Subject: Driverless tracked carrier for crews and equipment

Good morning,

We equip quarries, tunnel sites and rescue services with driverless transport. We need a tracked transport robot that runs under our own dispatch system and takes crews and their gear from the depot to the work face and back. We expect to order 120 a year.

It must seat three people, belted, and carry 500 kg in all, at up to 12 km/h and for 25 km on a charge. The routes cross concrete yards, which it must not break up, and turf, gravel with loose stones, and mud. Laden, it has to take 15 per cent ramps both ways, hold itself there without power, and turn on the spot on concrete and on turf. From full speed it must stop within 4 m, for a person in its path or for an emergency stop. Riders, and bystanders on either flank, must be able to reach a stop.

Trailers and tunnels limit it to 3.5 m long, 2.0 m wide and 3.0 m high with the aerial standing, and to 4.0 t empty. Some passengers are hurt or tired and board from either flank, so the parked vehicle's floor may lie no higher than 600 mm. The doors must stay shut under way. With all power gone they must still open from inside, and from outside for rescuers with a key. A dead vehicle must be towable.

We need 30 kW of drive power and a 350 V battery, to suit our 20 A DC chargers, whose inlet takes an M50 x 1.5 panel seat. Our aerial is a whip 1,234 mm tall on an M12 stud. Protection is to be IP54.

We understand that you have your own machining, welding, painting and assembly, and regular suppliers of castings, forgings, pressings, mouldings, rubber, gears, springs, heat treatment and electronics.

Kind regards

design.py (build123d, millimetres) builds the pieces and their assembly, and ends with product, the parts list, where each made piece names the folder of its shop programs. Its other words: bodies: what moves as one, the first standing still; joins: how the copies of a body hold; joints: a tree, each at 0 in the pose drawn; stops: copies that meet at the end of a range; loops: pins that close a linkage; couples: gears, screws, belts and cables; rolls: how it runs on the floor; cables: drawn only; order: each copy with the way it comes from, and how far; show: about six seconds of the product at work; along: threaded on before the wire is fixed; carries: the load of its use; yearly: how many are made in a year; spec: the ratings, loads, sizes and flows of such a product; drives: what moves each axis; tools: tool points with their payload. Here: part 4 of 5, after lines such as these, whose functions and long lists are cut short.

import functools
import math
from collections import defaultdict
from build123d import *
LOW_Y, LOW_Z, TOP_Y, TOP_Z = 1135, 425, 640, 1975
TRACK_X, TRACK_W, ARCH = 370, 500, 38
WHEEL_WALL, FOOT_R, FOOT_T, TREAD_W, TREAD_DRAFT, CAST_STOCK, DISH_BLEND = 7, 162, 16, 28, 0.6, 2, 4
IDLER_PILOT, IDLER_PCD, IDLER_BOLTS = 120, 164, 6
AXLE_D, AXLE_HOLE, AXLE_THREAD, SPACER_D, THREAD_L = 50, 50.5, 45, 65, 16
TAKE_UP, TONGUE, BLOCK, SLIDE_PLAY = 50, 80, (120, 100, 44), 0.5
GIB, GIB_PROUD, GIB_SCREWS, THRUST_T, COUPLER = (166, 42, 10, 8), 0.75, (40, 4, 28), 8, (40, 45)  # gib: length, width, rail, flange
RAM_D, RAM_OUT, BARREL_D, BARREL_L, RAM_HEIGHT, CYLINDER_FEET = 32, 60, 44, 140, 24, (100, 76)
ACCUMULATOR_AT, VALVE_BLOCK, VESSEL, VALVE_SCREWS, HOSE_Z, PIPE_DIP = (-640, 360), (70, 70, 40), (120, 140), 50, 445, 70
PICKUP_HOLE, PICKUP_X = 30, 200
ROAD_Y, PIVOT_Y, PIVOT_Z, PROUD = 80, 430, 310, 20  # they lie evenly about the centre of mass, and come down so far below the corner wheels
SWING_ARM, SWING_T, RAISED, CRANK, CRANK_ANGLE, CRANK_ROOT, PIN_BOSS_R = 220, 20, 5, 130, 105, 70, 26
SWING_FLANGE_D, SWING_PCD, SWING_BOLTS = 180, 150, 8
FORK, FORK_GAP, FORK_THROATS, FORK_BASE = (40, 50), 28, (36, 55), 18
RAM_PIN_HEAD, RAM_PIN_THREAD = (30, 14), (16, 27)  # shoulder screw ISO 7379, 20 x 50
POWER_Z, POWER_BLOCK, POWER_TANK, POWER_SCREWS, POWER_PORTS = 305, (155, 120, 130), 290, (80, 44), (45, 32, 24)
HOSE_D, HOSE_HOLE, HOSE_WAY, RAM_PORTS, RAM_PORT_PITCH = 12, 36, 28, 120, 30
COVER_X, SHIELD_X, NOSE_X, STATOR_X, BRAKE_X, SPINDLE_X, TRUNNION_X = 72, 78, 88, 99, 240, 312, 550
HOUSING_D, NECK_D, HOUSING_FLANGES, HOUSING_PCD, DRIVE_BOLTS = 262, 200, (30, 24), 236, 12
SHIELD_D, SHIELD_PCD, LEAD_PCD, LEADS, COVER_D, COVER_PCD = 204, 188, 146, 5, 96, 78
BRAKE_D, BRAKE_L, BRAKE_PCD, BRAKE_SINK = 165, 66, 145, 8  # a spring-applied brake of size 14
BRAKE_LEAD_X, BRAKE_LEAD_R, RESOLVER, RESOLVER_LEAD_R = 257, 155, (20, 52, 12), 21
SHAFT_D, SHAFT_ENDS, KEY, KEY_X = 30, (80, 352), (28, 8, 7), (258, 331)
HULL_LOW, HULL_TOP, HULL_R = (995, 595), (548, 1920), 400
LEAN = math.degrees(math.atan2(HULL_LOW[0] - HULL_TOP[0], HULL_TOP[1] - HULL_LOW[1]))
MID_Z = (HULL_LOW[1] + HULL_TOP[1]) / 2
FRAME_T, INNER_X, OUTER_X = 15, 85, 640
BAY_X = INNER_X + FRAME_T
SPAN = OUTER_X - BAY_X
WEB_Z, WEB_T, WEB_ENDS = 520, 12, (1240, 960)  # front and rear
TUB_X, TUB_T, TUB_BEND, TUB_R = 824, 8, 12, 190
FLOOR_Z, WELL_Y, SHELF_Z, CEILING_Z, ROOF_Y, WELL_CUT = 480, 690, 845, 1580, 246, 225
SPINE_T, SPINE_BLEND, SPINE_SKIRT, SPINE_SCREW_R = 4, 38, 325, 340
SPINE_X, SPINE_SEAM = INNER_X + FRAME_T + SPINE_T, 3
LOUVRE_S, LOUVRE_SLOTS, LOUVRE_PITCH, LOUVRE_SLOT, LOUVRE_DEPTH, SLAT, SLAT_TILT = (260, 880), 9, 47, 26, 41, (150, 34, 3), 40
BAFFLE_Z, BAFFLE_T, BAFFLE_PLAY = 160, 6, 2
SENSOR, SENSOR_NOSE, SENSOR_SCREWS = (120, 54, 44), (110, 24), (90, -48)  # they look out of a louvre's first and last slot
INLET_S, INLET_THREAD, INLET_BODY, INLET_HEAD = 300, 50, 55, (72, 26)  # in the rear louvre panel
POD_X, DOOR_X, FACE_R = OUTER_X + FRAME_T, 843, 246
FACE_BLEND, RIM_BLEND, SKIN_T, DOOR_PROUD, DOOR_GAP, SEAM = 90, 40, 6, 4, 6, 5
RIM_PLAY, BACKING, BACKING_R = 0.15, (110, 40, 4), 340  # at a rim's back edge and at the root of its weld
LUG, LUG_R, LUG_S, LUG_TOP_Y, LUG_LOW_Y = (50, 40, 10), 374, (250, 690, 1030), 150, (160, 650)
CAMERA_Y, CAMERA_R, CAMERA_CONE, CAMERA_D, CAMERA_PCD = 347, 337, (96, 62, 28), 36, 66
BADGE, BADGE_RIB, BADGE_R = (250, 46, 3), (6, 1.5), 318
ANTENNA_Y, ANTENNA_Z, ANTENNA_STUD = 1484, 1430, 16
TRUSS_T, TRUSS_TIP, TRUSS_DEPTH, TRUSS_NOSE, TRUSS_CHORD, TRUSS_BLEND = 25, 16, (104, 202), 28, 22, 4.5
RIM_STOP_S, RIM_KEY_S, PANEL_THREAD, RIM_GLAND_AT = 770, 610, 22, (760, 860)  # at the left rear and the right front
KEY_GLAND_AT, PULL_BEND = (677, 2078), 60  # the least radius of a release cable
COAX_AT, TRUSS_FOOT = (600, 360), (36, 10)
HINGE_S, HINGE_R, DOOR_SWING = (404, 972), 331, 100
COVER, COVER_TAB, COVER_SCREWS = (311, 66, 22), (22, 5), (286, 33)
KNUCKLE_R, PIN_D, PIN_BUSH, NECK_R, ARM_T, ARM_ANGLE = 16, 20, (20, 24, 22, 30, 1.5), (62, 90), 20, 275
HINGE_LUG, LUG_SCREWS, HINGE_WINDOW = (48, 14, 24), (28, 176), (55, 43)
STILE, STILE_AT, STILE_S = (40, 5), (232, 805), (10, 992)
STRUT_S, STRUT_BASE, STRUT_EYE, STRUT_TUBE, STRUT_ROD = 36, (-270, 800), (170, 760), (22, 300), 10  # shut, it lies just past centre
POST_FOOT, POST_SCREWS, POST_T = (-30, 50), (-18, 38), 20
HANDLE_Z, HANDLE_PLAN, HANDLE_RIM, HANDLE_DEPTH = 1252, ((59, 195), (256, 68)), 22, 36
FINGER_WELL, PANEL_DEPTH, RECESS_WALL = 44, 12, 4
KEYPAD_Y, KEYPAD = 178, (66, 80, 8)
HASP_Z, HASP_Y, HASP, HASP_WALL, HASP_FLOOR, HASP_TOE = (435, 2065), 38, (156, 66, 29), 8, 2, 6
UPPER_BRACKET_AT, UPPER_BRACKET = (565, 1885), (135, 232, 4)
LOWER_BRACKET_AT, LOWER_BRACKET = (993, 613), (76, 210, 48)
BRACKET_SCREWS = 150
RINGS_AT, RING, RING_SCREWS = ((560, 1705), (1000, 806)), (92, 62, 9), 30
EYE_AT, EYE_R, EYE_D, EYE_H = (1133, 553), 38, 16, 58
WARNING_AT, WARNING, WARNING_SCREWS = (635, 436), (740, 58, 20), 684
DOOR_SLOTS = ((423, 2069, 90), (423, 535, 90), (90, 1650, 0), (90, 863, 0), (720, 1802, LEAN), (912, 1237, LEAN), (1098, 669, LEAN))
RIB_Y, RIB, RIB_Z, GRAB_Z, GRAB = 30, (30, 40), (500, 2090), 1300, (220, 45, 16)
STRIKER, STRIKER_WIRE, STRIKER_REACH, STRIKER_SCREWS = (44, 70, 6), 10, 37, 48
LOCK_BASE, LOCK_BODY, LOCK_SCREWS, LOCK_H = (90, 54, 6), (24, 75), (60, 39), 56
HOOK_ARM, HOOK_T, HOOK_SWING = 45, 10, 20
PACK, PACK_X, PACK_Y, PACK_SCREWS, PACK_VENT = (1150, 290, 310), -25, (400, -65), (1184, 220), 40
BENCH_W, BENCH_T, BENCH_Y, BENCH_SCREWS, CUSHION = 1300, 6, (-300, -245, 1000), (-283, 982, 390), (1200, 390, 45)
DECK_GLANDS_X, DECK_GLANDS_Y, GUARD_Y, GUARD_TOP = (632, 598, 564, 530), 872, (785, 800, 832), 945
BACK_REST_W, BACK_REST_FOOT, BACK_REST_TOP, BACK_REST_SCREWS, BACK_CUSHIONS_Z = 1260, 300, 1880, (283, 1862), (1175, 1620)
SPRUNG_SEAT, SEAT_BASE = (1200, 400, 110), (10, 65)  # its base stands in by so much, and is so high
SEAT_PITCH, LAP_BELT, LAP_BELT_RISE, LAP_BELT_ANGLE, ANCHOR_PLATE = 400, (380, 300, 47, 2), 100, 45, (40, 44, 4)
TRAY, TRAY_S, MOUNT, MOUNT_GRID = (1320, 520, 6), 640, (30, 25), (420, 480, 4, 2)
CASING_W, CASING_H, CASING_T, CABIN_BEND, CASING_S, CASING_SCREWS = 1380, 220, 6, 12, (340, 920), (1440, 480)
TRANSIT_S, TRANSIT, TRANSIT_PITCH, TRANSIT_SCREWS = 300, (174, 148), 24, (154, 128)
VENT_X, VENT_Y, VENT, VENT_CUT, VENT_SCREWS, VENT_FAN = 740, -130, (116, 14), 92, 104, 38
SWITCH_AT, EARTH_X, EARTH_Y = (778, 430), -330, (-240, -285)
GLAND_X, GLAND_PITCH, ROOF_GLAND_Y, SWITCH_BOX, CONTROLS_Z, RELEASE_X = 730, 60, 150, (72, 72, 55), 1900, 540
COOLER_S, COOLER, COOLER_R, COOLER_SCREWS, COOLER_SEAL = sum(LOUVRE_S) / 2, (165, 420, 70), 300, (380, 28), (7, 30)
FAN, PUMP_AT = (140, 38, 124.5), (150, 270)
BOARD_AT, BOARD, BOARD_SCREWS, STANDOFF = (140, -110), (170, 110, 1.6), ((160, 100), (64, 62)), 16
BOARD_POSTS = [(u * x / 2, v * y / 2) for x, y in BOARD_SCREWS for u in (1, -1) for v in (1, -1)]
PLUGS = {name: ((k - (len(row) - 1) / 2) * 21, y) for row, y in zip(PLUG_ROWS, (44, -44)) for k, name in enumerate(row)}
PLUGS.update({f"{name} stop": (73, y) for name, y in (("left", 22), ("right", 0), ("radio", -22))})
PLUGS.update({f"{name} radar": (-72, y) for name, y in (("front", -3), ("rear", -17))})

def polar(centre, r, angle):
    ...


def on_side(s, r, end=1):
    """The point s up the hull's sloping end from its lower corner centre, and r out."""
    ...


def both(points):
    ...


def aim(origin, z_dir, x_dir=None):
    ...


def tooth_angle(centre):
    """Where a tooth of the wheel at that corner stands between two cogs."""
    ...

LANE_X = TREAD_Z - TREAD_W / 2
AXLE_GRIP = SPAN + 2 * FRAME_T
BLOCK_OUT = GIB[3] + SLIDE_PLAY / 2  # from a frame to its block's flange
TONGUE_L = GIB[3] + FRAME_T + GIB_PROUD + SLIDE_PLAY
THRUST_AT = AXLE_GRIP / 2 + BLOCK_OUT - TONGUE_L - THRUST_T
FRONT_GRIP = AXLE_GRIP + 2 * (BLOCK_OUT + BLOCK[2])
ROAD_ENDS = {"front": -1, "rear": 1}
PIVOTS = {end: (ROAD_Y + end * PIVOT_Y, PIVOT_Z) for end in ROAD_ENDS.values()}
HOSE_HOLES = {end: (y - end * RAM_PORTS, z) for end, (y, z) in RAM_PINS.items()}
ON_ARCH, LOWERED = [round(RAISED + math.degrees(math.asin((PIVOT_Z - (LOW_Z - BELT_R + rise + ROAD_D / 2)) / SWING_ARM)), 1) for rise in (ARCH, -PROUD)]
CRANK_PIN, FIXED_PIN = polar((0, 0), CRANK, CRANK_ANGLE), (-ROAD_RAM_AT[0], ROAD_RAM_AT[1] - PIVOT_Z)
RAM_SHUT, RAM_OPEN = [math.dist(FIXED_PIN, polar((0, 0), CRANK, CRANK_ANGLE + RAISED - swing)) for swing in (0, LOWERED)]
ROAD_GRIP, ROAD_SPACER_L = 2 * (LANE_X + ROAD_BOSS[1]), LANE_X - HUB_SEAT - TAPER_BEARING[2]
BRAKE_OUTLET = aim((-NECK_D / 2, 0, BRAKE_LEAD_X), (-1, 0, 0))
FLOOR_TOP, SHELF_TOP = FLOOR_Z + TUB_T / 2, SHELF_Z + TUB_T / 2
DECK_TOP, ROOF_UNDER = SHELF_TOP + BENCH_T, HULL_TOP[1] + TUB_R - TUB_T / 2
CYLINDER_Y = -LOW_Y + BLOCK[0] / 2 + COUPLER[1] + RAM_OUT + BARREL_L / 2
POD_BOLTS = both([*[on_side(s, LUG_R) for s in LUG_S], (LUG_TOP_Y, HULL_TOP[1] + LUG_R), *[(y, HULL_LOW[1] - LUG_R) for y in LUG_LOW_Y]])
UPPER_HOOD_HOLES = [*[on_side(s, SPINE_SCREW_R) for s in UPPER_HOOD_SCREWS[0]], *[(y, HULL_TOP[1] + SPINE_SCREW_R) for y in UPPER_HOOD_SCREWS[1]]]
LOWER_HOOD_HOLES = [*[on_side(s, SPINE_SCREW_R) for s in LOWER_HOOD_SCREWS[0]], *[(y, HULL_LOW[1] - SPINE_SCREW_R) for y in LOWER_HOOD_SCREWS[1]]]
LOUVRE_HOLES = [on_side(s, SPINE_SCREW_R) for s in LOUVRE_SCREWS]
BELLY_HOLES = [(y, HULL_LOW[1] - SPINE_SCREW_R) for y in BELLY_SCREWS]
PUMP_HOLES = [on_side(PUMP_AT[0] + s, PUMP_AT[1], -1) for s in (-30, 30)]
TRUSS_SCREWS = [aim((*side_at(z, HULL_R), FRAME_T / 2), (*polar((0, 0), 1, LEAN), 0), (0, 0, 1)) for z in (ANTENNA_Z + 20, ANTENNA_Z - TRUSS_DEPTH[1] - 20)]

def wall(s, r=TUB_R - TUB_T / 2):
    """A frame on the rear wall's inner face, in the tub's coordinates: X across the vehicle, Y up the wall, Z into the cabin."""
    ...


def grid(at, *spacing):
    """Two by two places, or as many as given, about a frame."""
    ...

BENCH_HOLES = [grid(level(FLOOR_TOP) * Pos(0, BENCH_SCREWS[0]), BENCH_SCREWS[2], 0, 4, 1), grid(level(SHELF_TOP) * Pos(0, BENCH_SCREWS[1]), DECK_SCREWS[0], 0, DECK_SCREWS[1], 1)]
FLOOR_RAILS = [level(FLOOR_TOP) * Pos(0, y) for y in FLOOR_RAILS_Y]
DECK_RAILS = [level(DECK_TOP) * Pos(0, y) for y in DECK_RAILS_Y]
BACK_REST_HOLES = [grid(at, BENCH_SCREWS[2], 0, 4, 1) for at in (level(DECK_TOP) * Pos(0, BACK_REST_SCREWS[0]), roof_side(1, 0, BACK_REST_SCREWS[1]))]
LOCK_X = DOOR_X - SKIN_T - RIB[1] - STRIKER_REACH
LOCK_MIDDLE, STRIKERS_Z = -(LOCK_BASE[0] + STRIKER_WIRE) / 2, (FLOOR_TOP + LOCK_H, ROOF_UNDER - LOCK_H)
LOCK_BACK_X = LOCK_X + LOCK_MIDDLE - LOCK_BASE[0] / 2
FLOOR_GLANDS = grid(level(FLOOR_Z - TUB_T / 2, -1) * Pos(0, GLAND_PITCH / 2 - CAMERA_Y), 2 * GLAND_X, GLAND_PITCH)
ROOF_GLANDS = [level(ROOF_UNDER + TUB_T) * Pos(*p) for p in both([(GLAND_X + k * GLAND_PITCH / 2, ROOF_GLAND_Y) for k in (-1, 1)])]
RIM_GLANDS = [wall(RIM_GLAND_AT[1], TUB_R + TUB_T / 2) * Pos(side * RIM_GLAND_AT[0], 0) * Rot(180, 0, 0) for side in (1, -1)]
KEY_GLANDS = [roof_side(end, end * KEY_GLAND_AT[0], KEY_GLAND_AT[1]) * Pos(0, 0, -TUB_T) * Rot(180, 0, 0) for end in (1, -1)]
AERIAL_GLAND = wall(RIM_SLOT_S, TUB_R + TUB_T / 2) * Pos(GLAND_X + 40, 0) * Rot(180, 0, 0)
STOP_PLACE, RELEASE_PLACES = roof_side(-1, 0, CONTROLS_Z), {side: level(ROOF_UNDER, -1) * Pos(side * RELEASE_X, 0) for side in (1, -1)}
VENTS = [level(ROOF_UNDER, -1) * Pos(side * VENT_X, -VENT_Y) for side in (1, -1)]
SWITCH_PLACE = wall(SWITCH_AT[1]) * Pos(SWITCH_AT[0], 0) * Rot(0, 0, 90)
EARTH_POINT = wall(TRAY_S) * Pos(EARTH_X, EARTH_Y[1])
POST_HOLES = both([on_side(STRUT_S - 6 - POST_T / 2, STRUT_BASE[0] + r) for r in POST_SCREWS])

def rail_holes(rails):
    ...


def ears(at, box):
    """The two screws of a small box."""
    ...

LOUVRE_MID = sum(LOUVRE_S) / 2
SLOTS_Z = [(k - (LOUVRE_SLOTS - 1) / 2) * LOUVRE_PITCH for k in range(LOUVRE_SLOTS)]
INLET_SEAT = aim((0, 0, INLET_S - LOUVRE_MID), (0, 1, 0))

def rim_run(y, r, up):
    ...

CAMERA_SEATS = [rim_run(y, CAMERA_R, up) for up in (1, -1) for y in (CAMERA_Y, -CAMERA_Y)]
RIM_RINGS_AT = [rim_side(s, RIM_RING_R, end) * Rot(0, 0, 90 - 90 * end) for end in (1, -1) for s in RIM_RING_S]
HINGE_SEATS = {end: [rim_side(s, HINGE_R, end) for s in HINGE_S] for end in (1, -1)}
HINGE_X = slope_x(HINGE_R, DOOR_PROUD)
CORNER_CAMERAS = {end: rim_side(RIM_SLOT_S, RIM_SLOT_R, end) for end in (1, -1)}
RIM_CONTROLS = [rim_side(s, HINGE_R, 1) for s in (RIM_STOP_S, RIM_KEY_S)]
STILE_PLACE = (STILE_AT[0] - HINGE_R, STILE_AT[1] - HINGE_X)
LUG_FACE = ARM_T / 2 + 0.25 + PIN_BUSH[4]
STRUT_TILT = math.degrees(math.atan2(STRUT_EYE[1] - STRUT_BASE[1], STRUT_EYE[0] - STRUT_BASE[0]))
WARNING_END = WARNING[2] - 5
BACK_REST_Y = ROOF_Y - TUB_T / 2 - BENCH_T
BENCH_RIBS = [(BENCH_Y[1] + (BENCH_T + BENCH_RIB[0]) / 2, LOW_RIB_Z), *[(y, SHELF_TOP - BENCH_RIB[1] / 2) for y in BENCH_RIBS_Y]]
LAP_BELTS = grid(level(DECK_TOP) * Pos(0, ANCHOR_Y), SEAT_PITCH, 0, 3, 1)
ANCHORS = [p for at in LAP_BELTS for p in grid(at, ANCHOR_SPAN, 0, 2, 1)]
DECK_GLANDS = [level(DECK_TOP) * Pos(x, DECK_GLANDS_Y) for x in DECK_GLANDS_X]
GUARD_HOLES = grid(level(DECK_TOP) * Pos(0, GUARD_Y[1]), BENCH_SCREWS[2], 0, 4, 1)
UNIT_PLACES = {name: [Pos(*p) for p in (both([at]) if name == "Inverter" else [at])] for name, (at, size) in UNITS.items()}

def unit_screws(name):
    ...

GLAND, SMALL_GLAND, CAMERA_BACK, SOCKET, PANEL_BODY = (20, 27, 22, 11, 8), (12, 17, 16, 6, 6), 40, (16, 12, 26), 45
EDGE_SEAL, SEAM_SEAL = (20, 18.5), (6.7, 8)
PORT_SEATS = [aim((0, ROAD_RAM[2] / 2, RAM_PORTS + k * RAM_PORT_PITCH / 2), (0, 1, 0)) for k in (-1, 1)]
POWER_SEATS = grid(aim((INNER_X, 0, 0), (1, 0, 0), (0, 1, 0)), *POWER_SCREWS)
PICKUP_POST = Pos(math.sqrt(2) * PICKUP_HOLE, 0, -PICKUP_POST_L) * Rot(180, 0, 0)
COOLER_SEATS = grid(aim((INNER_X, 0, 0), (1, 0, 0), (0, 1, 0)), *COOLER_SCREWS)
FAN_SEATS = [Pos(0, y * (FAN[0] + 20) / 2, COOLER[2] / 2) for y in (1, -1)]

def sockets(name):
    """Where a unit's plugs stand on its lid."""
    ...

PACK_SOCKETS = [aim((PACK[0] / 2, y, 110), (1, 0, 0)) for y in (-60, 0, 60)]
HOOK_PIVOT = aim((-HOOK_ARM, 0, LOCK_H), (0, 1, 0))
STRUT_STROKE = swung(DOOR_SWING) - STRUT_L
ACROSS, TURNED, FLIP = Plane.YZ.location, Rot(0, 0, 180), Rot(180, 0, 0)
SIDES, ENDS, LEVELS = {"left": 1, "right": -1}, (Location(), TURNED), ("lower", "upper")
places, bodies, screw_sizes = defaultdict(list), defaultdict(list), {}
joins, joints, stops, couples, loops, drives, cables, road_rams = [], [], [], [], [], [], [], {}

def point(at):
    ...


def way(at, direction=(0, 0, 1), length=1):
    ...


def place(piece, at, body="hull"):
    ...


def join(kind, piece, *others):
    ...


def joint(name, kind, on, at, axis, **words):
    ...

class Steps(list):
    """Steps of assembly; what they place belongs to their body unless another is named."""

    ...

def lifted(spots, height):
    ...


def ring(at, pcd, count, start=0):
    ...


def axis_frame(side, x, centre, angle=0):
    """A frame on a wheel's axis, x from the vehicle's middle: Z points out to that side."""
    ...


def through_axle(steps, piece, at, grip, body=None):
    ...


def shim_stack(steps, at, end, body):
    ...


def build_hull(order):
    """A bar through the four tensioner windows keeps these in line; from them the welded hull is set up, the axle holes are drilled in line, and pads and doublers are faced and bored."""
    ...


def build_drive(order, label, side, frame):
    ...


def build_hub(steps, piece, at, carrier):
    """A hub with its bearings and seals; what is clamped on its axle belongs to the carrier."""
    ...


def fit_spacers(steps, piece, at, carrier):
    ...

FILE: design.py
def build_idler(order, name, side, centre, carrier, come):
    at, steps, slides = axis_frame(side, TRACK_X, centre, tooth_angle(centre)), Steps(name), carrier != "hull"
    build_hub(steps, "Idler hub", at, carrier)
    fit_spacers(steps, "Front spacer" if slides else "Axle spacer", at, carrier)
    idler = steps.fit("Idler wheel", at, 520)
    steps.screws("Cap", 12, 35, ring(at * Pos(0, 0, FOOT_T / 2), IDLER_PCD, IDLER_BOLTS, 180 / IDLER_BOLTS))
    if slides:
        steps.fit("Speed pickup", PICKUPS[side], 230, (0, 0, -1), carrier)
    shim_stack(steps, at, THRUST_AT if slides else SPAN / 2, carrier)
    if slides:
        for turn in (Rot(), FLIP):
            steps.fit("Thrust plate", axis_frame(side, TRACK_X, centre) * turn * Pos(0, 0, THRUST_AT), 10, body=carrier)
        steps.screws("Countersunk", 8, 25, [PICKUPS[side] * PICKUP_POST * Pos(0, 0, THRUST_T - 0.2)], carrier)
    order.group(name, steps, come, 800)
    joint(name, "hinge", carrier, at, [1, 0, 0])
    return idler


def build_tensioner(order, name, side, frames):
    """Both cylinders are filled at one point behind the front door, to 65 bar for 8 kN in the belt. The gas stands at 160 bar, above the
    drive's peak pull, so the idler only recoils for a stone: 50 mm raise it to 180 bar, which is 29 kN. With the gibs' friction the belt then
    pulls 25 kN, belt and ground push the idler up with 34 kN, and the two bend the axle with 330 MPa."""
    at = axis_frame(side, TRACK_X, (-LOW_Y, LOW_Z))
    for frame, face in zip(frames, (at * FLIP, at)):
        steps, foot = Steps(name), face * Pos(CYLINDER_Y + LOW_Y, 0, AXLE_GRIP / 2)
        block, rod = steps.fit("Slide block", face * Pos(0, 0, AXLE_GRIP / 2 + BLOCK_OUT)), face * aim((BLOCK[0] / 2, 0, AXLE_GRIP / 2 + RAM_HEIGHT), (1, 0, 0))
        steps.fit("Rod coupler", rod, 25)
        cylinder = [place("Cylinder barrel", foot), place("Cylinder ram", rod * Pos(0, 0, COUPLER[1]), name)]
        steps.put(cylinder, [0, 1, 0], 25)
        order.group(block.lower(), steps, way(face), TONGUE_L + 5)
        order.screws("Cap", 10, 25, lifted(grid(foot, *CYLINDER_FEET), 10), room=45, singly=True)
    order.fit("Accumulator", ACCUMULATORS[side], 40)
    order.screws("Cap", 8, 45, lifted(grid(ACCUMULATORS[side], VALVE_SCREWS, VALVE_SCREWS), VALVE_BLOCK[2] - 8))
    through_axle(order, "Front axle", at, FRONT_GRIP, name)
    # A new belt is taut at 0: the forward half of the range is reached as it stretches, or with it off
    joint(name, "slide", "hull", at, [0, -1, 0], range=[-TAKE_UP, TAKE_UP], holds_by=cylinder)
    stops.extend({"joint": name, "at": end, "between": [block, frame]} for end in (-TAKE_UP, TAKE_UP))


def pin_fork(steps, at, body):
    steps.fit("Ram pin", at * Pos(0, 0, FORK[1] / 2), FORK[1] + RAM_PIN_THREAD[1] + 4, body=body)
    steps.fit("Nut M16", at * FLIP * Pos(0, 0, FORK[1] / 2), RAM_PIN_THREAD[1] + 4, body=body)


def build_road_wheels(order, name, side, end, lug, frame):
    """Raised, they leave the robot standing on its four corners. For driving the ram is pushed out to its stop: the two pairs of a track then carry it
    on a length that is short enough to steer, and the corner wheels are just clear of the ground. The accumulator lets them recoil for a stone."""
    arm, wheel, rod, barrel = [f"{name} {part}" for part in ("swing arm", "road wheel", "ram rod", "ram barrel")]
    pivot = aim((side * TRACK_X, *PIVOTS[end]), (-end, 0, 0), (0, -end, 0))
    at, fixed, steps = pivot * Rot(0, 0, RAISED), pivot * Pos(*FIXED_PIN), Steps(arm)
    middle, crank = at * Pos(SWING_ARM, 0), at * Pos(*CRANK_PIN)
    join("press", lug, order.fit("Hinge bush", fixed * Pos(0, 0, SWING_T / 2), 30))
    join("press", steps.fit("Swing arm", at * Pos(0, 0, -SWING_T / 2)), steps.fit("Hinge bush", crank * Pos(0, 0, SWING_T / 2), 30))
    for seat, spacer, carrier, label in ((at, "Axle spacer", "hull", arm), (middle, "Road spacer", wheel, wheel)):
        build_hub(hub := Steps(arm), "Swing hub", seat, carrier)
        steps.group(f"{label} hub", hub, way(seat, (0, 0, -1)), SPAN / 2 + SWING_T)
        steps.screws("Cap", 10, 40, ring(seat * Pos(0, 0, SWING_T / 2), SWING_PCD, SWING_BOLTS, 180 / SWING_BOLTS))
        fit_spacers(steps, spacer, seat, carrier)
    steps.fit("Road axle", middle, ROAD_GRIP + 2 * THREAD_L, body=wheel)
    for turn in (Rot(), FLIP):
        steps.fit("Road wheel", middle * turn * Pos(0, 0, LANE_X), 70, body=wheel)
        steps.fit("Locknut KM9", middle * turn * Pos(0, 0, ROAD_GRIP / 2), THREAD_L + 2, body=wheel)
    along_ram = crank.position - fixed.position
    road_rams[side, end] = barrel, (line := aim(fixed.position, along_ram, Vector(-side, 0, 0).cross(along_ram)))
    steps.put(ram := [place("Road ram barrel", line, barrel), place("Road ram rod", line, rod)], way(line, (0, 0, -1)), 60)
    pin_fork(steps, crank, rod)
    shim_stack(steps, at, SPAN / 2, "hull")
    order.group(arm, steps, [0, 0, -1], 300)
    through_axle(order, "Axle", axis_frame(side, TRACK_X, PIVOTS[end]), AXLE_GRIP)
    pin_fork(order, fixed, barrel)
    join("press", frame, order.fit("Hose grommet", axis_frame(side, BAY_X, HOSE_HOLES[end]), 20))
    joint(arm, "hinge", "hull", pivot, way(pivot, (0, 0, -1)), range=[0, LOWERED])
    joint(wheel, "hinge", arm, middle, [1, 0, 0])
    joint(rod, "hinge", arm, crank, way(crank))
    joint(barrel, "slide", rod, fixed, way(line, (0, 0, -1)), range=[0, round(RAM_OPEN - RAM_SHUT, 2)])
    loops.append({"between": ["hull", barrel], "at": point(fixed), "axis": way(fixed)})
    stops.extend({"joint": arm, "at": swing, "between": ram} for swing in (0, LOWERED))
    drives.append({"joint": arm, "by": ram, "rated": 2400, "peak": 2400, "speed": 5})


def build_louvre(order, piece, at, sensors):
    """Two baffles make a duct from its seven open slots to the cooler; the sensors stand outside them."""
    steps = Steps()
    panel = steps.fit(piece, at)
    for z in SLOTS_Z[1:-1]:
        seat = at * Pos(0, -SPINE_T, z - LOUVRE_SLOT / 2 - 2) * Rot(180 - SLAT_TILT, 0, 0) * Pos(0, 0, -SLAT[2]) * Rot(0, 180, 0) * Pos(0, 0, -2 * SLAT[2])
        join("weld", panel, steps.fit("Louvre slat", seat, 100, (0, 1, 0)))
    for up in (1, -1):
        join("weld", panel, steps.fit("Baffle", at * Pos(0, 0, up * (BAFFLE_Z + BAFFLE_T / 2) - BAFFLE_T / 2), 100, (0, -1, 0)))
    for sensor, seat, turn in zip(("Safety radar", "Lidar"), sensors, (FLIP, Rot())):
        steps.fit(sensor, seat, 100, (0, -1, 0))
        steps.screws("Cap", 6, 50, grid(seat * Pos(0, SENSOR_SCREWS[1]) * turn * Pos(0, 0, SENSOR[2] / 2), SENSOR_SCREWS[0], 0, 2, 1))
    if piece == "Rear louvre panel":
        steps.fit("Charge inlet", at * INLET_SEAT, INLET_BODY + 5)
        steps.fit("Inlet nut", at * INLET_SEAT * Pos(0, 0, -SPINE_T) * FLIP, INLET_BODY)
    order.group(piece.lower(), steps, way(at, (0, 1, 0)), 90)


def build_spine(order):
    """Cooling goes in first, then the skin; a flat spanner reaches their screws through the gap beside the track.
    All four fans blow rearward: in at the front louvre through the radiator, and out at the rear one through the resistor."""
    for piece, seat, fans, turn in zip(("Brake resistor", "Radiator"), COOLERS, FANS, (Pos(0, 0, FAN[1]) * FLIP, Location())):
        steps = Steps()
        join("glue", steps.fit(piece, seat), steps.fit("Cooler seal", seat * Pos(INNER_X - COOLER[0], 0), 20, (-1, 0, 0)))
        for at in fans:
            steps.put([place("Fan", at * turn)], way(at), 20)
            steps.screws("Cap", 4, 45, lifted(grid(at, FAN[2], FAN[2]), FAN[1]))
        order.group(piece.lower(), steps, way(seat, (0, 0, -1)), 200)
        order.screws("Hex", 8, 25, lifted([seat * p for p in COOLER_SEATS], FRAME_T))
    order.fit("Pump", PUMP, path=[[0, -200, 0]])
    order.screws("Hex", 8, 25, [aim((BAY_X, *p), (1, 0, 0)) for p in PUMP_HOLES])
    order.fit("Belly plate", ACROSS * aim((0, HULL_LOW[1] - HULL_R, 0), (1, 0, 0), (0, 0, 1)), 90, (0, 1, 0))
    for end, piece, at, sensors in zip(ENDS, ("Rear louvre panel", "Louvre panel"), LOUVRES, PATH_SENSORS):
        order.fit("Upper hood", end * ACROSS, 400, (0, 1, 0))
        order.fit("Lower hood", end * ACROSS, 300, (*polar((0, 0), 1, (LEAN - 90) / 2), 0))
        build_louvre(order, piece, at, sensors)
    holes = both(UPPER_HOOD_HOLES + LOWER_HOOD_HOLES + LOUVRE_HOLES) + BELLY_HOLES
    order.screws("Hex", 6, 12, [aim((side * SPINE_X, *p), (side, 0, 0)) for side in SIDES.values() for p in holes], singly=True)


def build_cabin(order):
    join("press", order.fit("Grommet", aim((POD_X, *on_side(*COAX_AT)), (1, 0, 0)), 20), "Outer frame-1")
    for at in GLANDS:
        order.fit("Cable gland", at, 12)
    for at in KEY_GLANDS:
        order.fit("Small gland", ACROSS * at, 12)
    order.fit("Cable transit", TRANSIT_PLACE, 30)
    order.screws("Button", 6, 20, lifted(grid(TRANSIT_PLACE, *TRANSIT_SCREWS), 12))
    for at in grid(ACROSS * wall(TRAY_S), *MOUNT_GRID):
        order.fit("Rubber mount", at, 15)
    steps = Steps()
    steps.fit("Tray", TRAY_TOP * Pos(0, 0, -TRAY[2]))
    for name, spots in UNIT_PLACES.items():
        for at in spots:
            steps.fit(name, TRAY_TOP * at, 130)
            steps.screws("Button", 6, 12, lifted(grid(TRAY_TOP * at, *unit_screws(name)), 5))
    posts = [TRAY_TOP * Pos(*BOARD_AT) * Pos(*p) for p in BOARD_POSTS]
    steps.put([place("Standoff", at) for at in posts], way(TRAY_TOP), 12)
    steps.fit("Safety board", SAFETY_BOARD, 130)
    steps.screws("Cap", 3, 6, lifted(posts, STANDOFF + BOARD[2]))
    steps.screws("Button", 6, 8, [EARTH_SCREWS[0]])
    order.group("electrics", steps, path=[way(TRAY_TOP, length=20), [1600, 0, 0]])
    order.screws("Cap", 8, 14, grid(TRAY_TOP, *MOUNT_GRID))
    order.screws("Button", 6, 8, [EARTH_SCREWS[1]])
    for piece, at in zip(("Cabin fan", "Cabin vent"), VENTS):
        order.fit(piece, ACROSS * at, 60)
        order.screws("Cap", 4, 20, lifted(grid(ACROSS * at, VENT_SCREWS, VENT_SCREWS), VENT[1]))
    for piece, at in (("Stop button", STOP_PLACE), ("Main switch", SWITCH_PLACE), *[("Release handle", at) for at in RELEASE_PLACES.values()]):
        order.fit(piece, ACROSS * at, 40)
        order.screws("Button", 6, 12, lifted(ears(ACROSS * at, SWITCH_BOX), 4), room=2 * SWITCH_BOX[2], singly=True)


def build_bench(order):
    for pack in PACKS:
        order.fit("Battery pack", pack, 1500, (1, 0, 0))
        order.screws("Cap", 8, 25, lifted(grid(pack, *PACK_SCREWS), 17), singly=True)
    steps = Steps()
    bench = steps.fit("Bench", ACROSS)
    for k, at in enumerate(BENCH_RIBS):
        join("weld", bench, steps.fit("Bench rib", ACROSS * Pos(*at), 60, (0, -1, 0) if k else (1, 0, 0)))
    order.group("bench", steps, path=[[0, 0, 3], [1500, 0, 0]])
    for size, row in zip((("Button", 6, 12), ("Cap", 10, 16)), BENCH_HOLES):
        order.screws(*size, lifted([ACROSS * p for p in row], BENCH_T))
    for at in DECK_GLANDS:
        order.fit("Cable gland", ACROSS * at, 12)
    for side in SIDES.values():
        order.fit("Bench end", Pos(side * (BENCH_W + BENCH_T) / 2 - BENCH_T / 2, 0, 0) * ACROSS, 200, (0, 0, side))
        order.screws("Button", 8, 20, [aim((side * (BENCH_W / 2 + BENCH_T), *at), (side, 0, 0)) for at in BENCH_RIBS])
    casing = ACROSS * wall(sum(CASING_S) / 2)
    order.fit("Electrics casing", casing * Rot(90, 0, 0), path=[[0, -CASING_H, 0], [1600, 0, 0]])
    order.screws("Button", 6, 12, lifted(grid(casing, *CASING_SCREWS), CASING_T), singly=True)
    order.fit("Lead guard", ACROSS, path=[[0, -10, 2], [1500, 0, 0]])
    order.screws("Button", 6, 12, lifted([ACROSS * p for p in GUARD_HOLES], BENCH_T))
    for at in [ACROSS * p for p in FLOOR_RAILS + DECK_RAILS]:
        order.fit("Cargo rail", at, 40)
        order.screws("Countersunk", 6, 16, lifted(rail_holes([at]), 8))
    back = order.fit("Back rest", ACROSS, path=[[0, -2, 2], [1500, 0, 0]])
    order.screws("Button", 6, 12, lifted([ACROSS * p for row in BACK_REST_HOLES for p in row], BENCH_T))
    join("glue", bench, order.fit("Sprung seat", Pos(0, BENCH_Y[1] + SPRUNG_SEAT[1] / 2 + 2, DECK_TOP), path=[[0, 0, 1], [1500, 0, 0]]))
    for at in LAP_BELTS:
        order.fit("Lap belt", ACROSS * at, 60)
    order.screws("Cap", 12, 35, lifted([ACROSS * p for p in ANCHORS], ANCHOR_PLATE[2]))
    for z in BACK_CUSHIONS_Z:
        join("glue", back, order.fit("Cushion", aim((0, BACK_REST_Y, z), (0, -1, 0), (1, 0, 0)), 60, (0, 1, 1)))


def hooks_down(*doors):
    return {f"{door} {level} hook": HOOK_SWING for door in doors for level in LEVELS}


def build_locks(order, door, side, hand):
    """Springs hold the hooks shut with no power; a solenoid or a release cable draws them."""
    cases = []
    for level, z, turn in zip(LEVELS, (FLOOR_TOP, ROOF_UNDER), (Rot(), FLIP)):
        name, at = f"{door} {level} hook", ENDS[side < 0] * Pos(LOCK_X, hand * RIB_Y, z) * turn
        order.put(unit := [place("Lock case", at), place("Lock hook", at, name)], way(at), 30)
        order.screws("Button", 8, 16, lifted(grid(at * Pos(LOCK_MIDDLE, 0), *LOCK_SCREWS), LOCK_BASE[2]))
        joint(name, "hinge", "hull", at * HOOK_PIVOT, way(at * HOOK_PIVOT), range=[0, HOOK_SWING], holds_by=unit)
        cases.append(unit[0])
    return cases

def build_leaf(name, flank, hand, keypad):
    """One leaf with all that is fixed to it; hand is 1 for the right one."""
    steps, inward = Steps(name), (0, 0, -1)

    def face(y, z):
        return flank * Pos(hand * y, z, DOOR_X)

    def hinge_plane(s):
        out = Vector(*polar((0, 0), 1, 90 - hand * (90 - LEAN)), 0)
        return flank * aim((*on_side(s, HINGE_R, hand), HINGE_X), out.cross(Vector(0, 0, 1)), out)

    def from_inside(at):
        return at * Pos(0, 0, -SKIN_T) * FLIP

    leaf = steps.fit("Right leaf" if hand > 0 else "Left leaf", flank)
    behind = way(flank, inward, 150)
    recess = face(0, HANDLE_Z) * Rot(0, 0, 90 - 90 * hand)
    spine, upward = Steps(name), Rot(90 + 90 * hand, 0, 0)
    stile = spine.fit("Door stile", hinge_plane(STILE_S[0]) * Pos(*STILE_PLACE) * upward)
    lug = spine.fit("Strut lug", hinge_plane(STRUT_S - 6 - LUG[2] / 2) * Pos(0, 0, -LUG[2] / 2), STRUT_S, (0, 0, hand))
    arms = [spine.fit("Hinge arm", hinge_plane(s) * Pos(0, 0, -ARM_T / 2), STILE_S[1] - s + ARM_T, (0, 0, -hand)) for s in HINGE_S]
    join("weld", stile, lug, *arms)
    steps.group(f"{name} stile", spine, path=[behind])
    join("weld", leaf, lug, *arms, steps.fit("Door rib", face(RIB_Y, RIB_Z[0]) * Pos(0, 0, -SKIN_T - RIB[1]), 60, inward),
         well := steps.fit("Keypad recess" if keypad else "Handle recess", recess, 60, inward), steps.fit("Corner eye", face(*EYE_AT), 30))
    for piece, z in zip(("Lower hasp", "Upper hasp"), HASP_Z):
        join("weld", leaf, steps.fit(piece, face(HASP_Y, z) * Rot(0, 0, 90 - 90 * hand), 30))
    for arm, s in zip(arms, HINGE_S):
        join("press", arm, steps.fit("Hinge pin", hinge_plane(s), 60))
    for y, z, angle in DOOR_SLOTS:
        join("glue", leaf, steps.fit("Slot plug", face(y, z) * Pos(0, 0, -SKIN_T) * Rot(0, 0, hand * angle), 20, inward))
    for piece, at in (("Upper bracket", face(*UPPER_BRACKET_AT)), ("Lower bracket", face(*LOWER_BRACKET_AT))):
        steps.fit(piece, at, 30)
        steps.screws("Button", 6, 16, grid(from_inside(at), 0, BRACKET_SCREWS, 1, 2))
    for at in RINGS_AT:
        steps.fit("Lashing ring", face(*at), 30)
        steps.screws("Button", 6, 16, grid(from_inside(face(*at)), RING_SCREWS, 0, 2, 1))
    bar = grid(face(*WARNING_AT), WARNING_SCREWS, 0, 2, 1)
    steps.fit("Warning bar", face(*WARNING_AT), 30)
    steps.screws("Button", 8, 30, lifted(bar, WARNING_END - 6))
    steps.put([place("Nut M8", from_inside(at), name) for at in bar], way(flank, inward), 15)
    *ends, middle = [from_inside(face(RIB_Y, z)) * Pos(0, 0, RIB[1]) for z in (*STRIKERS_Z, GRAB_Z)]
    strikers = [steps.fit("Striker", at, 20) for at in ends]
    steps.screws("Countersunk", 8, 25, [p for at in lifted(ends, STRIKER[2]) for p in grid(at, 0, STRIKER_SCREWS, 1, 2)])
    steps.fit("Grab handle", middle, 20)
    steps.screws("Button", 8, 20, lifted(grid(middle, 0, GRAB[0], 1, 2), 4))
    if keypad:
        at = recess * Pos(KEYPAD_Y, 0, -PANEL_DEPTH)
        steps.put([pad := place("Keypad", at, name), place("Display", at * Pos(0, 23, KEYPAD[2]), name)], way(at), 60)
        join("glue", pad, well)  # bedded in sealant; the screws do the holding
        steps.screws("Cap", 4, 10, grid(at * Pos(0, 0, -RECESS_WALL) * FLIP, 0, KEYPAD[1] - 20, 1, 2))
        join("glue", leaf, steps.fit("Seam seal", face(SEAM / 2, FLOOR_Z + EDGE_SEAL[0] / 2) * Pos(0, 0, -1), 20, (-1, 0, 0)))
    strut, anchor = [hinge_plane(STRUT_S) * Pos(r - HINGE_R, x - HINGE_X) for r, x in (STRUT_EYE, STRUT_BASE)]
    line = aim(anchor.position, strut.position - anchor.position, way(strut * Rot(0, 0, STRUT_TILT), (0, -1, 0)))
    pair = [place("Strut tube", line, f"{name} strut tube"), place("Strut rod", line, f"{name} strut rod")]
    steps.put(pair, way(strut * upward), 30)
    steps.fit("Shoulder screw", strut * upward * Pos(0, 0, -6), 30)
    steps.fit("Strut post", anchor * Pos(0, 0, hand * (6 + POST_T / 2) - POST_T / 2), 20, (0, 0, hand), "hull")
    steps.fit("Shoulder screw", anchor * upward * Pos(0, 0, -6), 30, body="hull")
    joint(name, "hinge", "hull", hinge_plane(HINGE_S[0]), way(strut, inward), range=[0, DOOR_SWING], holds_by=pair,
          after=hooks_down(name))
    joint(f"{name} strut rod", "hinge", name, strut, way(strut))
    joint(f"{name} strut tube", "slide", f"{name} strut rod", anchor, way(line, inward), range=[-0.2, round(STRUT_STROKE, 2)])
    loops.append({"between": ["hull", f"{name} strut tube"], "at": point(anchor), "axis": way(anchor)})
    stops.append({"joint": name, "at": DOOR_SWING, "between": pair})
    return steps, strikers


def build_pod(order, label, side):
    flank = ENDS[side < 0] * ACROSS
    steps, inward, leaves = Steps(), (0, 0, -1), {hand: f"{label} {'rear' if hand == side else 'front'} door" for hand in (1, -1)}
    join("glue", order.fit("Edge seal", flank * Pos(0, 0, TUB_X), 30), "Floor pan-1", "Roof-1", "Rear wall-1", "Front wall-1")
    rims = {1: steps.fit("Right rim", flank), -1: steps.fit("Left rim", flank, 50, (-1, 0, 0))}
    for up in (1, -1):
        join("weld", steps.fit("Backing strip", flank * rim_run(0, BACKING_R, up) * Pos(0, 0, -SKIN_T - BACKING[2]), 15, inward), *rims.values())
    lugs = [*[Location(on_side(s, LUG_R, end), end * (LEAN - 90)) for s in LUG_S for end in (1, -1)],
            *[Location(p, 0 if p[1] > MID_Z else 180) for p in POD_BOLTS[2 * len(LUG_S):]]]
    for at in lugs:
        join("weld", rims[1 if at.position.X > 0 else -1], steps.fit("Rim lug", flank * Pos(0, 0, POD_X) * at, 30, inward))
    for hand, name in leaves.items():
        parts, strikers = build_leaf(name, flank, hand, hand > 0)
        toward_seam = way(flank, (*polar((0, 0), -4, 90 - hand * (90 - LEAN)), 0))
        steps.group(name, parts, path=[way(flank, inward, 8), toward_seam, way(flank, inward, 37), [0, 0, 15], way(flank, inward, 260)])
        stops.append({"joint": name, "at": 0, "between": [strikers[0], build_locks(order, name, side, hand)[0]]})
        for seat in [flank * p for p in HINGE_SEATS[hand]]:
            for at in (seat, seat * TURNED):
                bushed = Steps()
                lug = bushed.fit("Hinge lug", at)
                join("press", lug, bushed.fit("Hinge bush", at * aim((0, LUG_FACE, 0), (0, -1, 0)), 30))
                steps.group(lug.lower(), bushed, path=[way(at, (0, 1, 0), 27), way(at, inward, 30), way(flank, inward, 150)])
                steps.screws("Button", 8, 20, grid(at * Pos(0, LUG_SCREWS[1] / 2), LUG_SCREWS[0], 0, 2, 1))
            steps.fit("Hinge cover", seat, 30)
            steps.screws("Button", 6, 25, lifted(grid(seat, *COVER_SCREWS[::-1]), COVER_TAB[1]))
    for at in [flank * p for p in CAMERA_SEATS]:
        cone = steps.fit("Camera pod", at, 30)
        steps.screws("Button", 5, 14, ring(at * Pos(0, 0, -SKIN_T) * FLIP, CAMERA_PCD, 2, 90))
        join("glue", cone, steps.fit("Camera", at, 40, inward))
    for hand, at in CORNER_CAMERAS.items():
        join("glue", rims[hand], steps.fit("Corner camera", flank * at, 20, inward))
    for at in [flank * p for p in RIM_RINGS_AT]:
        steps.fit("Rim ring", at, 30)
        steps.screws("Button", 6, 16, grid(at * Pos(0, 0, -SKIN_T) * FLIP, RING_SCREWS, 0, 2, 1))
    for up in (1, -1):
        join("glue", steps.fit("Rim plate", flank * rim_run(0, BADGE_R, up), 10), *rims.values())
    for piece, at in zip(("Outside stop", "Key release"), RIM_CONTROLS):
        steps.fit(piece, flank * at, PANEL_BODY + 5)
        steps.fit("Panel nut", flank * at * Pos(0, 0, -SKIN_T) * FLIP, PANEL_BODY)
    hooks = {copy: way(places["Lock hook"][int(copy.split("-")[1]) - 1], inward, 16) for name in hooks_down(*leaves.values()) for copy in bodies[name]}
    order.group(f"{label} pod", steps, way(flank), 250, aside=hooks)  # the strikers push the hooks down as they ride in
    order.screws("Cap", 10, 25, [flank * Pos(*p, OUTER_X) * FLIP for p in POD_BOLTS], singly=True)
    order.screws("Cap", 10, 30, [flank * Pos(*p, OUTER_X) * FLIP for p in POST_HOLES], room=160, singly=True)


def build_track(order, side):
    """Hung over the pod, and levered over one wheel after the other with the tensioner drawn back."""
    at, steps = Pos(side * TRACK_X, 0, 0) * ACROSS, Steps()
    carcass = steps.fit("Track carcass", at)
    belt = steps.fit("Track belt", at, in_place="poured")
    join("overmould", belt, carcass)
    order.group(belt.lower(), steps, in_place="wound")
    return belt


def build_antenna(order):
    at = Pos(OUTER_X, 0, 0) * ACROSS
    order.fit("Antenna truss", at, 100, (1, 0, 0))
    order.screws("Cap", 8, 25, lifted([at * p for p in TRUSS_SCREWS], TRUSS_FOOT[1]))
    order.fit("Antenna", ANTENNA, 30)


ANTENNA = Pos(OUTER_X + TRUSS_T / 2, ANTENNA_Y, ANTENNA_Z) * Rot(0, 0, 90)
MOTOR_GLANDS = {side: [p * FLIP for p in ring(axis_frame(side, SHIELD_X, (LOW_Y, LOW_Z)), LEAD_PCD, LEADS)] for side in SIDES.values()}
RESOLVER_GLANDS = {side: axis_frame(side, COVER_X, (LOW_Y - RESOLVER_LEAD_R, LOW_Z)) * FLIP for side in SIDES.values()}
ACCUMULATORS = {side: axis_frame(side, POD_X, ACCUMULATOR_AT) for side in SIDES.values()}
PICKUPS = {side: axis_frame(side, PICKUP_X, (-LOW_Y, LOW_Z), 45) for side in SIDES.values()}
COOLERS = [end * ACROSS * wall(COOLER_S, COOLER_R) for end in ENDS]
FANS = [[at * p for p in FAN_SEATS] for at in COOLERS]
LOUVRES = [end * ACROSS * aim((*on_side(LOUVRE_MID, HULL_R), 0), (*polar((0, 0), 1, 90 + LEAN), 0), (0, 0, 1)) for end in ENDS]
PATH_SENSORS = [[at * Pos(0, 0, SLOTS_Z[k]) for k in (0, -1)] for at in LOUVRES]
PUMP = aim((INNER_X, *on_side(*PUMP_AT, -1)), (-1, 0, 0), (0, *polar((0, 0), 1, 90 - LEAN)))
GLANDS = [*[ACROSS * p for p in (*FLOOR_GLANDS, *ROOF_GLANDS, AERIAL_GLAND)], *[end * ACROSS * p for end in ENDS for p in RIM_GLANDS]]
TRANSIT_PLACE = ACROSS * wall(TRANSIT_S)
TRAY_TOP = ACROSS * wall(TRAY_S) * Pos(0, 0, MOUNT[1] + TRAY[2])
SAFETY_BOARD = TRAY_TOP * Pos(*BOARD_AT, STANDOFF)
EARTH_SCREWS = (TRAY_TOP * Pos(EARTH_X, EARTH_Y[0]), ACROSS * EARTH_POINT)
PACKS = [Pos(PACK_X, y, FLOOR_TOP) for y in PACK_Y]
POWER_PACK = Pos(0, ROAD_Y, POWER_Z)

order, wheels = Steps(), {}
hull_frames = build_hull(order)
for label, side in SIDES.items():
    wheels[label] = {f"{label} sprocket": build_drive(order, label, side, hull_frames[side][0])}
    for where, end in (("front", -1), ("rear", 1)):
        name, centre = f"{label} upper {where} idler", (end * TOP_Y, TOP_Z)
        wheels[label][name] = build_idler(order, name, side, centre, "hull", [0, end, 0])
        through_axle(order, "Axle", axis_frame(side, TRACK_X, centre), AXLE_GRIP)
    wheels[label][f"{label} front idler"] = build_idler(order, f"{label} front idler", side, (-LOW_Y, LOW_Z), f"{label} tensioner", [0, -1, 0])
    build_tensioner(order, f"{label} tensioner", side, hull_frames[side])
order.fit("Power pack", POWER_PACK, 200, (0, 0, -1))
order.screws("Cap", 10, 30, lifted([POWER_PACK * p for p in POWER_SEATS], FRAME_T))
for k, (label, side) in enumerate(SIDES.items(), 1):
    for where, end in ROAD_ENDS.items():
        build_road_wheels(order, f"{label} {where}", side, end, f"{where.capitalize()} ram lug-{k}", hull_frames[side][0])
build_cabin(order)
build_bench(order)
build_spine(order)
for label, side in SIDES.items():
    build_pod(order, label, side)
for label, side in SIDES.items():
    belt = build_track(order, side)
    (driver, sprocket), *idlers = wheels[label].items()
    couples.extend({"follows": name, "drive": driver, "between": [idler, sprocket], "belt": belt} for name, idler in idlers)
build_antenna(order)
joints.sort(key=lambda j: j["on"] != "hull")


# ---------------------------------------------------------------- cables and hoses

ORANGE, BLACK, BLUE = "orange plastic", "black rubber", "blue plastic"
RUN_Z, DUCT_X, LANE, BELLY_Z, PACK_RUN_Z = 166, 668, 11, LOW_Z - 40, 680
PAST_LOCKS = -2.6  # the lane that crosses the roof inboard of the latches
PAST_LOCKS_X, ROOF_RUN_Z = DUCT_X + LANE * PAST_LOCKS, ROOF_UNDER - 46


def cable(d, finish, *route, bend=0):
    """Rounds the corners of a route, to that radius at least; a body's name in it says what carries the points that follow."""
    body, corners = "hull", []
    for item in route:
        if isinstance(item, str):
            body = item
        else:
            corners.append((body, item.position if isinstance(item, Location) else Vector(item)))
    legs = [b - a for (_, a), (_, b) in zip(corners, corners[1:])]
    through = [(*corners[0], legs[0])]
    for (body, p), before, after in zip(corners[1:], legs, legs[1:]):
        if (turn := before.get_angle(after)) > 1:
            back = max(max(3.3 * d, bend) * math.tan(math.radians(turn / 2)), d)
            through += [(body, p - before.normalized() * back, before), (body, p + after.normalized() * back, after)]
        else:
            through.append((body, p, after))
    through.append((*corners[-1], legs[-1]))
    cables.append({"d": d, "finish": finish, "through": [[body, point(Pos(p)), point(Pos(leg.normalized()))] for body, p, leg in through]})


def along(at, *heights):
    return [at * Pos(0, 0, z) for z in heights]


def over_tray(at):
    """From a plug up to where the cables run under the electrics casing."""
    return [TRAY_TOP * at, TRAY_TOP * Pos(at.position.X, at.position.Y, RUN_Z)]


free_sockets = {(name, k): [at * p * Pos(0, 0, SOCKET[1]) for p in sockets(name)] for name, spots in UNIT_PLACES.items() for k, at in enumerate(spots)}


def socket(name, side=1):
    return over_tray(free_sockets[name, side < 0].pop(0))


def plug(name):
    return over_tray(Pos(*BOARD_AT, STANDOFF + BOARD[2]) * Pos(*PLUGS[name]))


def from_tray(column, row):
    """Out through a membrane of the entry plate into the spine."""
    membrane = TRANSIT_PLACE * Pos(column * TRANSIT_PITCH, (row - 1) * TRANSIT_PITCH)
    return [TRAY_TOP * Pos(column * TRANSIT_PITCH, 50 - TRAY[1] / 2, RUN_Z), *along(membrane, 60, -70 - 14 * min(row, 1))]


def down(side, lane):
    """24 V leads only: clipped beside the bench's end, behind the step-in, down to the floor."""
    x = side * (DUCT_X + LANE * lane)
    way_down = ((WELL_Y + WELL_CUT - 10, SHELF_Z + 22), (WELL_Y - 20, SHELF_Z - WELL_CUT + 12), (WELL_Y - 20, FLOOR_TOP + 8))
    return [TRAY_TOP * Pos(side * DUCT_X, y, z) for y, z in ((-180, RUN_Z), (-318, 60))] + [(x, *p) for p in way_down]


def roof_run(side, lane, end=1):
    """Clipped along a ceiling up into the roof."""
    x = side * (DUCT_X + LANE * lane)
    return [(x, end * y, z) for y, z in ((640, CEILING_Z - 14), (ROOF_Y + WELL_CUT - 8, CEILING_Z - 14), (ROOF_Y - 14, CEILING_Z + WELL_CUT - 8), (ROOF_Y - 14, ROOF_RUN_Z))]


def up(side, lane):
    return [TRAY_TOP * Pos(side * DUCT_X, y, RUN_Z) for y in (230, 310)] + roof_run(side, lane)


def into_motor(side, k):
    """Through the k-th gland from the top, to the stator."""
    gland = sorted(MOTOR_GLANDS[side], key=lambda at: -at.position.Z)[k]
    return along(gland, GLAND[2] + 36, SHIELD_X - STATOR_X)


def spine_lane(x, k):
    return [(x, LOW_Y + 60 + 12 * k, SHELF_Z - 50), (x, LOW_Y - 75 + 30 * k, LOW_Z + 200)]


def to_front(x):
    """Down the spine behind the rear web, and forward over the belly plate."""
    drop = WEB_ENDS[1] + 25
    return [spine_lane(x, -4)[0], (x, drop, LOW_Z + 215), (x, drop, BELLY_Z), (x, -WELL_Y - 100, BELLY_Z)]


def round_web(x):
    """On between the front axle and the front web, and up round the web's edge."""
    under, rise = WEB_Z - 22, -WEB_ENDS[0] - 50
    return [(x, 135 - LOW_Y, under), (x, rise, under), (x, rise, WEB_Z + 100)]


def past_pump(x):
    return [*to_front(x), *round_web(x), *[(x, *on_side(PUMP_AT[0] + s, TUB_R + 25, -1)) for s in (-90, 100)]]


def wire_power():
    rear, front = [[pack * at * Pos(0, 0, 25) for at in PACK_SOCKETS] for pack in PACKS]
    cable(10, ORANGE, *along(rear[0], 0, 40), *along(front[2], 40, 0))  # this link lies wholly inside the bench
    for (d, finish, out, terminal), x in zip(((10, ORANGE, 49, front[0]), (10, ORANGE, 37, rear[2]), (6, BLACK, 27, front[1]), (6, BLACK, 22, rear[1])), DECK_GLANDS_X):
        lane, y, _ = (terminal * Pos(0, 0, out)).position
        under = SHELF_Z - 17  # each lead is gripped by a gland in the deck, and has a slack bow from there to the tray
        cable(d, finish, *socket("Junction box"), TRAY_TOP * Pos(x, -180, RUN_Z), (x, DECK_GLANDS_Y, DECK_TOP + 70), (x, DECK_GLANDS_Y, under),
              (x, DECK_GLANDS_Y - under + PACK_RUN_Z, PACK_RUN_Z), (lane, WELL_Y - 90, PACK_RUN_Z), (lane, y, PACK_RUN_Z), *along(terminal, out, 0))
    cable(10, ORANGE, *socket("Junction box"), *socket("Converter")[::-1])
    cable(10, ORANGE, *socket("Junction box"), *from_tray(0, 2), COOLERS[0] * Pos(0, -COOLER[1] / 2, 30))
    cable(10, ORANGE, *socket("Junction box"), *from_tray(0, 1), LOUVRES[0] * INLET_SEAT * Pos(0, 0, -INLET_BODY))
    cable(6, "green plastic", *along(EARTH_SCREWS[0], 3.3, 45), *along(EARTH_SCREWS[1], 76, 3.3))
    cable(7, BLACK, *socket("Junction box"), *plug("contactors")[::-1])
    for source, y in ((socket("Converter"), 24), (plug("supply"), -24)):
        ends = [ACROSS * SWITCH_PLACE * Pos(u, y, 35) for u in (-150, -SWITCH_BOX[0] / 2)]
        cable(9, BLACK, *source, TRAY_TOP * Pos(DUCT_X - 20, -180, RUN_Z), TRAY_TOP * Pos(DUCT_X - 20, -350, 50), *ends)
    cable(9, BLACK, *socket("Converter"), *socket("Backup battery")[::-1])
    for label, side in SIDES.items():
        for _ in ("plus", "minus"):
            cable(10, ORANGE, *socket("Junction box"), *socket("Inverter", side)[::-1])
        cable(7, BLACK, *plug(f"{label} inverter"), *socket("Inverter", side)[::-1])
        for k, lane in enumerate((3, 0, 5)):
            cable(10, ORANGE, *socket("Inverter", side), *from_tray(2 * side, k - 1), *spine_lane(36 * side, lane), *into_motor(side, k))
        cable(5, BLACK, *socket("Inverter", side), *from_tray(side, -1), *spine_lane(12 * side, 2), *along(RESOLVER_GLANDS[side], 45, COVER_X - SHAFT_ENDS[0]))
        outlet = axis_frame(side, 0, (LOW_Y, LOW_Z)) * BRAKE_OUTLET
        cable(5, BLACK, *plug(f"{label} brake"), *from_tray(side, 1), *spine_lane(52 * side, -2), (52 * side, LOW_Y - BRAKE_LEAD_R, LOW_Z),
              *along(outlet, BRAKE_LEAD_R - NECK_D / 2, (BRAKE_D - NECK_D) / 2))


def wire_cooling():
    port, feet = [PUMP * Pos(x, 0, 105) for x in (-90, -50, 50, 90)], [at * Pos(0, -COOLER[1] / 2) for at in COOLERS]
    cable(10, BLUE, port[1], port[0], *round_web(8)[::-1], to_front(8)[-1], (8, WELL_Y + 200, BELLY_Z), *into_motor(1, 3))
    cable(10, BLUE, into_motor(1, 4)[1], into_motor(-1, 4)[1])
    cable(10, BLUE, *socket("Inverter", -1), *from_tray(-1, 0), *spine_lane(-12, -2), *into_motor(-1, 3))
    cable(10, BLUE, *socket("Inverter", -1), *socket("Inverter")[::-1])
    cable(10, BLUE, *socket("Inverter"), *from_tray(1, 0), *to_front(-8), *round_web(-8), *[feet[1] * Pos(60, *p) for p in ((-330, -30), (-60, 0), (0, 0))])
    cable(10, BLUE, port[2], port[3], feet[1] * Pos(20, -50), feet[1] * Pos(20, 0))
    cable(7, BLACK, *plug("cooling"), *from_tray(0, 3), *to_front(24), *round_web(24), PUMP * Pos(-90, 0, 60), PUMP * Pos(-32, 0, 60))
    for end, fans, foot in zip((1, -1), FANS, feet):
        for at, side in zip(fans, (-1, 1)):  # a cooler's two fans share one lead, which forks in the spine
            x = side * (FAN[0] / 2 + 8)
            route = from_tray(1, 2) if end > 0 else [*from_tray(-2, 2), *past_pump(-30 * side)]
            cable(4, BLACK, *plug("cooling"), *route, foot * Pos(x, -10, 60), at * Pos(x, -30, 30), at * Pos(side * (FAN[0] / 2 - 1), 0, 30))
    cable(4, BLACK, *plug("cooling"), *up(1, PAST_LOCKS), (PAST_LOCKS_X, -2 * RIB_Y, ROOF_RUN_Z),
          *[(x, VENT_Y, ROOF_UNDER - VENT[1] / 2) for x in (PAST_LOCKS_X, VENT_X - VENT[0] / 2 + 1)])


def pipe_tensioners():
    for side, block in ACCUMULATORS.items():
        (y, z), union = ACCUMULATOR_AT, CYLINDER_Y + BARREL_L / 2 + 18
        outer, inner = side * (POD_X + RAM_HEIGHT), side * (INNER_X - RAM_HEIGHT)
        cable(8, "zinc steel", (outer, y - VALVE_BLOCK[0] / 2, z), (outer, y - 70, z), (outer, union + 35, LOW_Z), (outer, union, LOW_Z))
        under_ram = [(side * (TRACK_X + x), y, HOSE_Z - PIPE_DIP * (abs(x) < 2 * PIPE_DIP)) for x in (200, 100, -100, -200)]
        cable(8, "zinc steel", (outer + 5 * side, y, z + VALVE_BLOCK[1] / 2), (outer + 5 * side, y, HOSE_Z), *under_ram, (inner, y, HOSE_Z), (inner, union + 50, LOW_Z), (inner, union, LOW_Z))

def pipe_road_rams():
    """Two hoses to each ram. The pack's supply and its CAN lead come down the spine."""
    (x, port, pitch), back = POWER_PORTS, ROAD_Y + POWER_BLOCK[1] / 2 + POWER_TANK
    for (side, end), (barrel, line) in road_rams.items():
        for k, seat in zip((-1, 1), PORT_SEATS):
            y, z, near = HOSE_HOLES[end][0], HOSE_HOLES[end][1] + k * (HOSE_D + 1) / 2, ROAD_Y + end * (port - k * pitch / 2)
            cable(HOSE_D, BLACK, barrel, *along(line * seat, 12, 70), "hull", (side * (BAY_X + 50), y, z), (side * x, y, z), (side * x, near, z), (side * x, near, POWER_Z + POWER_BLOCK[2] / 2))
    for d, finish, column, lane in ((10, ORANGE, 2, 40), (5, BLACK, -1, -40)):
        cable(d, finish, *socket("Junction box"), *from_tray(column, 2), *to_front(lane)[:-1], (lane, back + 160, BELLY_Z), (lane, back + 60, POWER_Z), (lane, back, POWER_Z))


def from_rim(side, end, back, hole):
    """From the back of a fitting in a sloping rim, through one hole of a gland's two-hole insert, to the tray."""
    turn, k = ENDS[end < 0] * ACROSS, side != end
    route = [*back, *along(turn * RIM_GLANDS[k] * Pos(2.6 * hole, 0), 60, -50), turn * wall(CASING_S[1] + 30, 110) * Pos(side * end * RIM_GLAND_AT[0], 0)]
    return [*route, *(up(side, 0)[1::-1] if end > 0 else [*roof_run(side, PAST_LOCKS, -1), *up(side, PAST_LOCKS)[::-1]])]


def wire_doors():
    """Stops and latches."""
    wall_y, lock_top = TUB_T / 2 - ROOF_Y + 25, FLOOR_TOP + LOCK_BODY[1]
    cable(6, BLACK, *plug("stop"), *up(1, PAST_LOCKS), (PAST_LOCKS_X, wall_y, ROOF_RUN_Z), (0, wall_y, ROOF_RUN_Z), (0, wall_y, CONTROLS_Z + SWITCH_BOX[1] / 2))
    cable(6, BLACK, *plug("radio stop"), *socket("Radio")[::-1])
    for label, side in SIDES.items():
        for k, y in enumerate((RIB_Y, -RIB_Y), 2 - side):
            x = side * (DUCT_X + LANE)
            cable(5, BLACK, *plug(f"lock {k}"), *down(side, 1), (x, 150, FLOOR_TOP + 8), (x, 90, lock_top + 35), (x, y, lock_top + 35), (x, y, lock_top))
            cable(5, BLACK, *plug(f"lock {k}"), *up(side, PAST_LOCKS), *[(side * u, y, ROOF_RUN_Z) for u in (PAST_LOCKS_X, LOCK_BACK_X)])
        back = along(ENDS[side < 0] * ACROSS * RIM_CONTROLS[0], -PANEL_BODY, -PANEL_BODY - 32)
        cable(5, BLACK, *from_rim(side, side, back, -1), *plug(f"{label} stop")[::-1])


def lay_release_cables():
    """Lined pull cables. The lever under the roof draws the two roof latches by straight ones, and the two floor latches, which a link joins, by one
    that turns 190 degrees: at 30 N a hook that is 145 N, and under 40 N at the grip. The outside handle pulls the lever by one that turns as much, with 100 N."""
    (x, z), half, cheek = KEY_GLAND_AT, SWITCH_BOX[0] / 2, LOCK_BODY[0] / 2
    edge, beside, low = (CUSHION[0] + BACK_REST_W) / 4, BACK_REST_Y - 10, (LOCK_BACK_X + 35, FLOOR_TOP + 50)
    for side in SIDES.values():
        for y in (RIB_Y, -RIB_Y):
            cable(5, BLACK, *[(side * u, y, z) for u in (RELEASE_X + half, LOCK_BACK_X)])
        way_down = ((RELEASE_X - 15, half, z - 12), (edge, beside, z - 12), (edge, beside, GRAB_Z), (DUCT_X, beside, DECK_TOP + 25), (low[0], beside, low[1]), (low[0], RIB_Y + cheek, low[1]))
        cable(5, BLACK, *[(side * u, v, w) for u, v, w in way_down], bend=PULL_BEND + 20)
        cable(5, BLACK, *[(side * low[0], y, low[1]) for y in (RIB_Y - cheek, cheek - RIB_Y)])
        flank, inboard = ENDS[side < 0] * ACROSS, math.sqrt(2) * (HINGE_X - x)
        cable(5, BLACK, *along(flank * RIM_CONTROLS[1], -PANEL_BODY, -inboard), flank * Pos(*on_side(HINGE_S[1] + 80, HINGE_R - HINGE_X + x), x),
              *[flank * Pos(y, z, x) for y in (ROOF_Y + 150, ROOF_Y - 40)], flank * Pos(half, z, RELEASE_X + 25), bend=PULL_BEND)
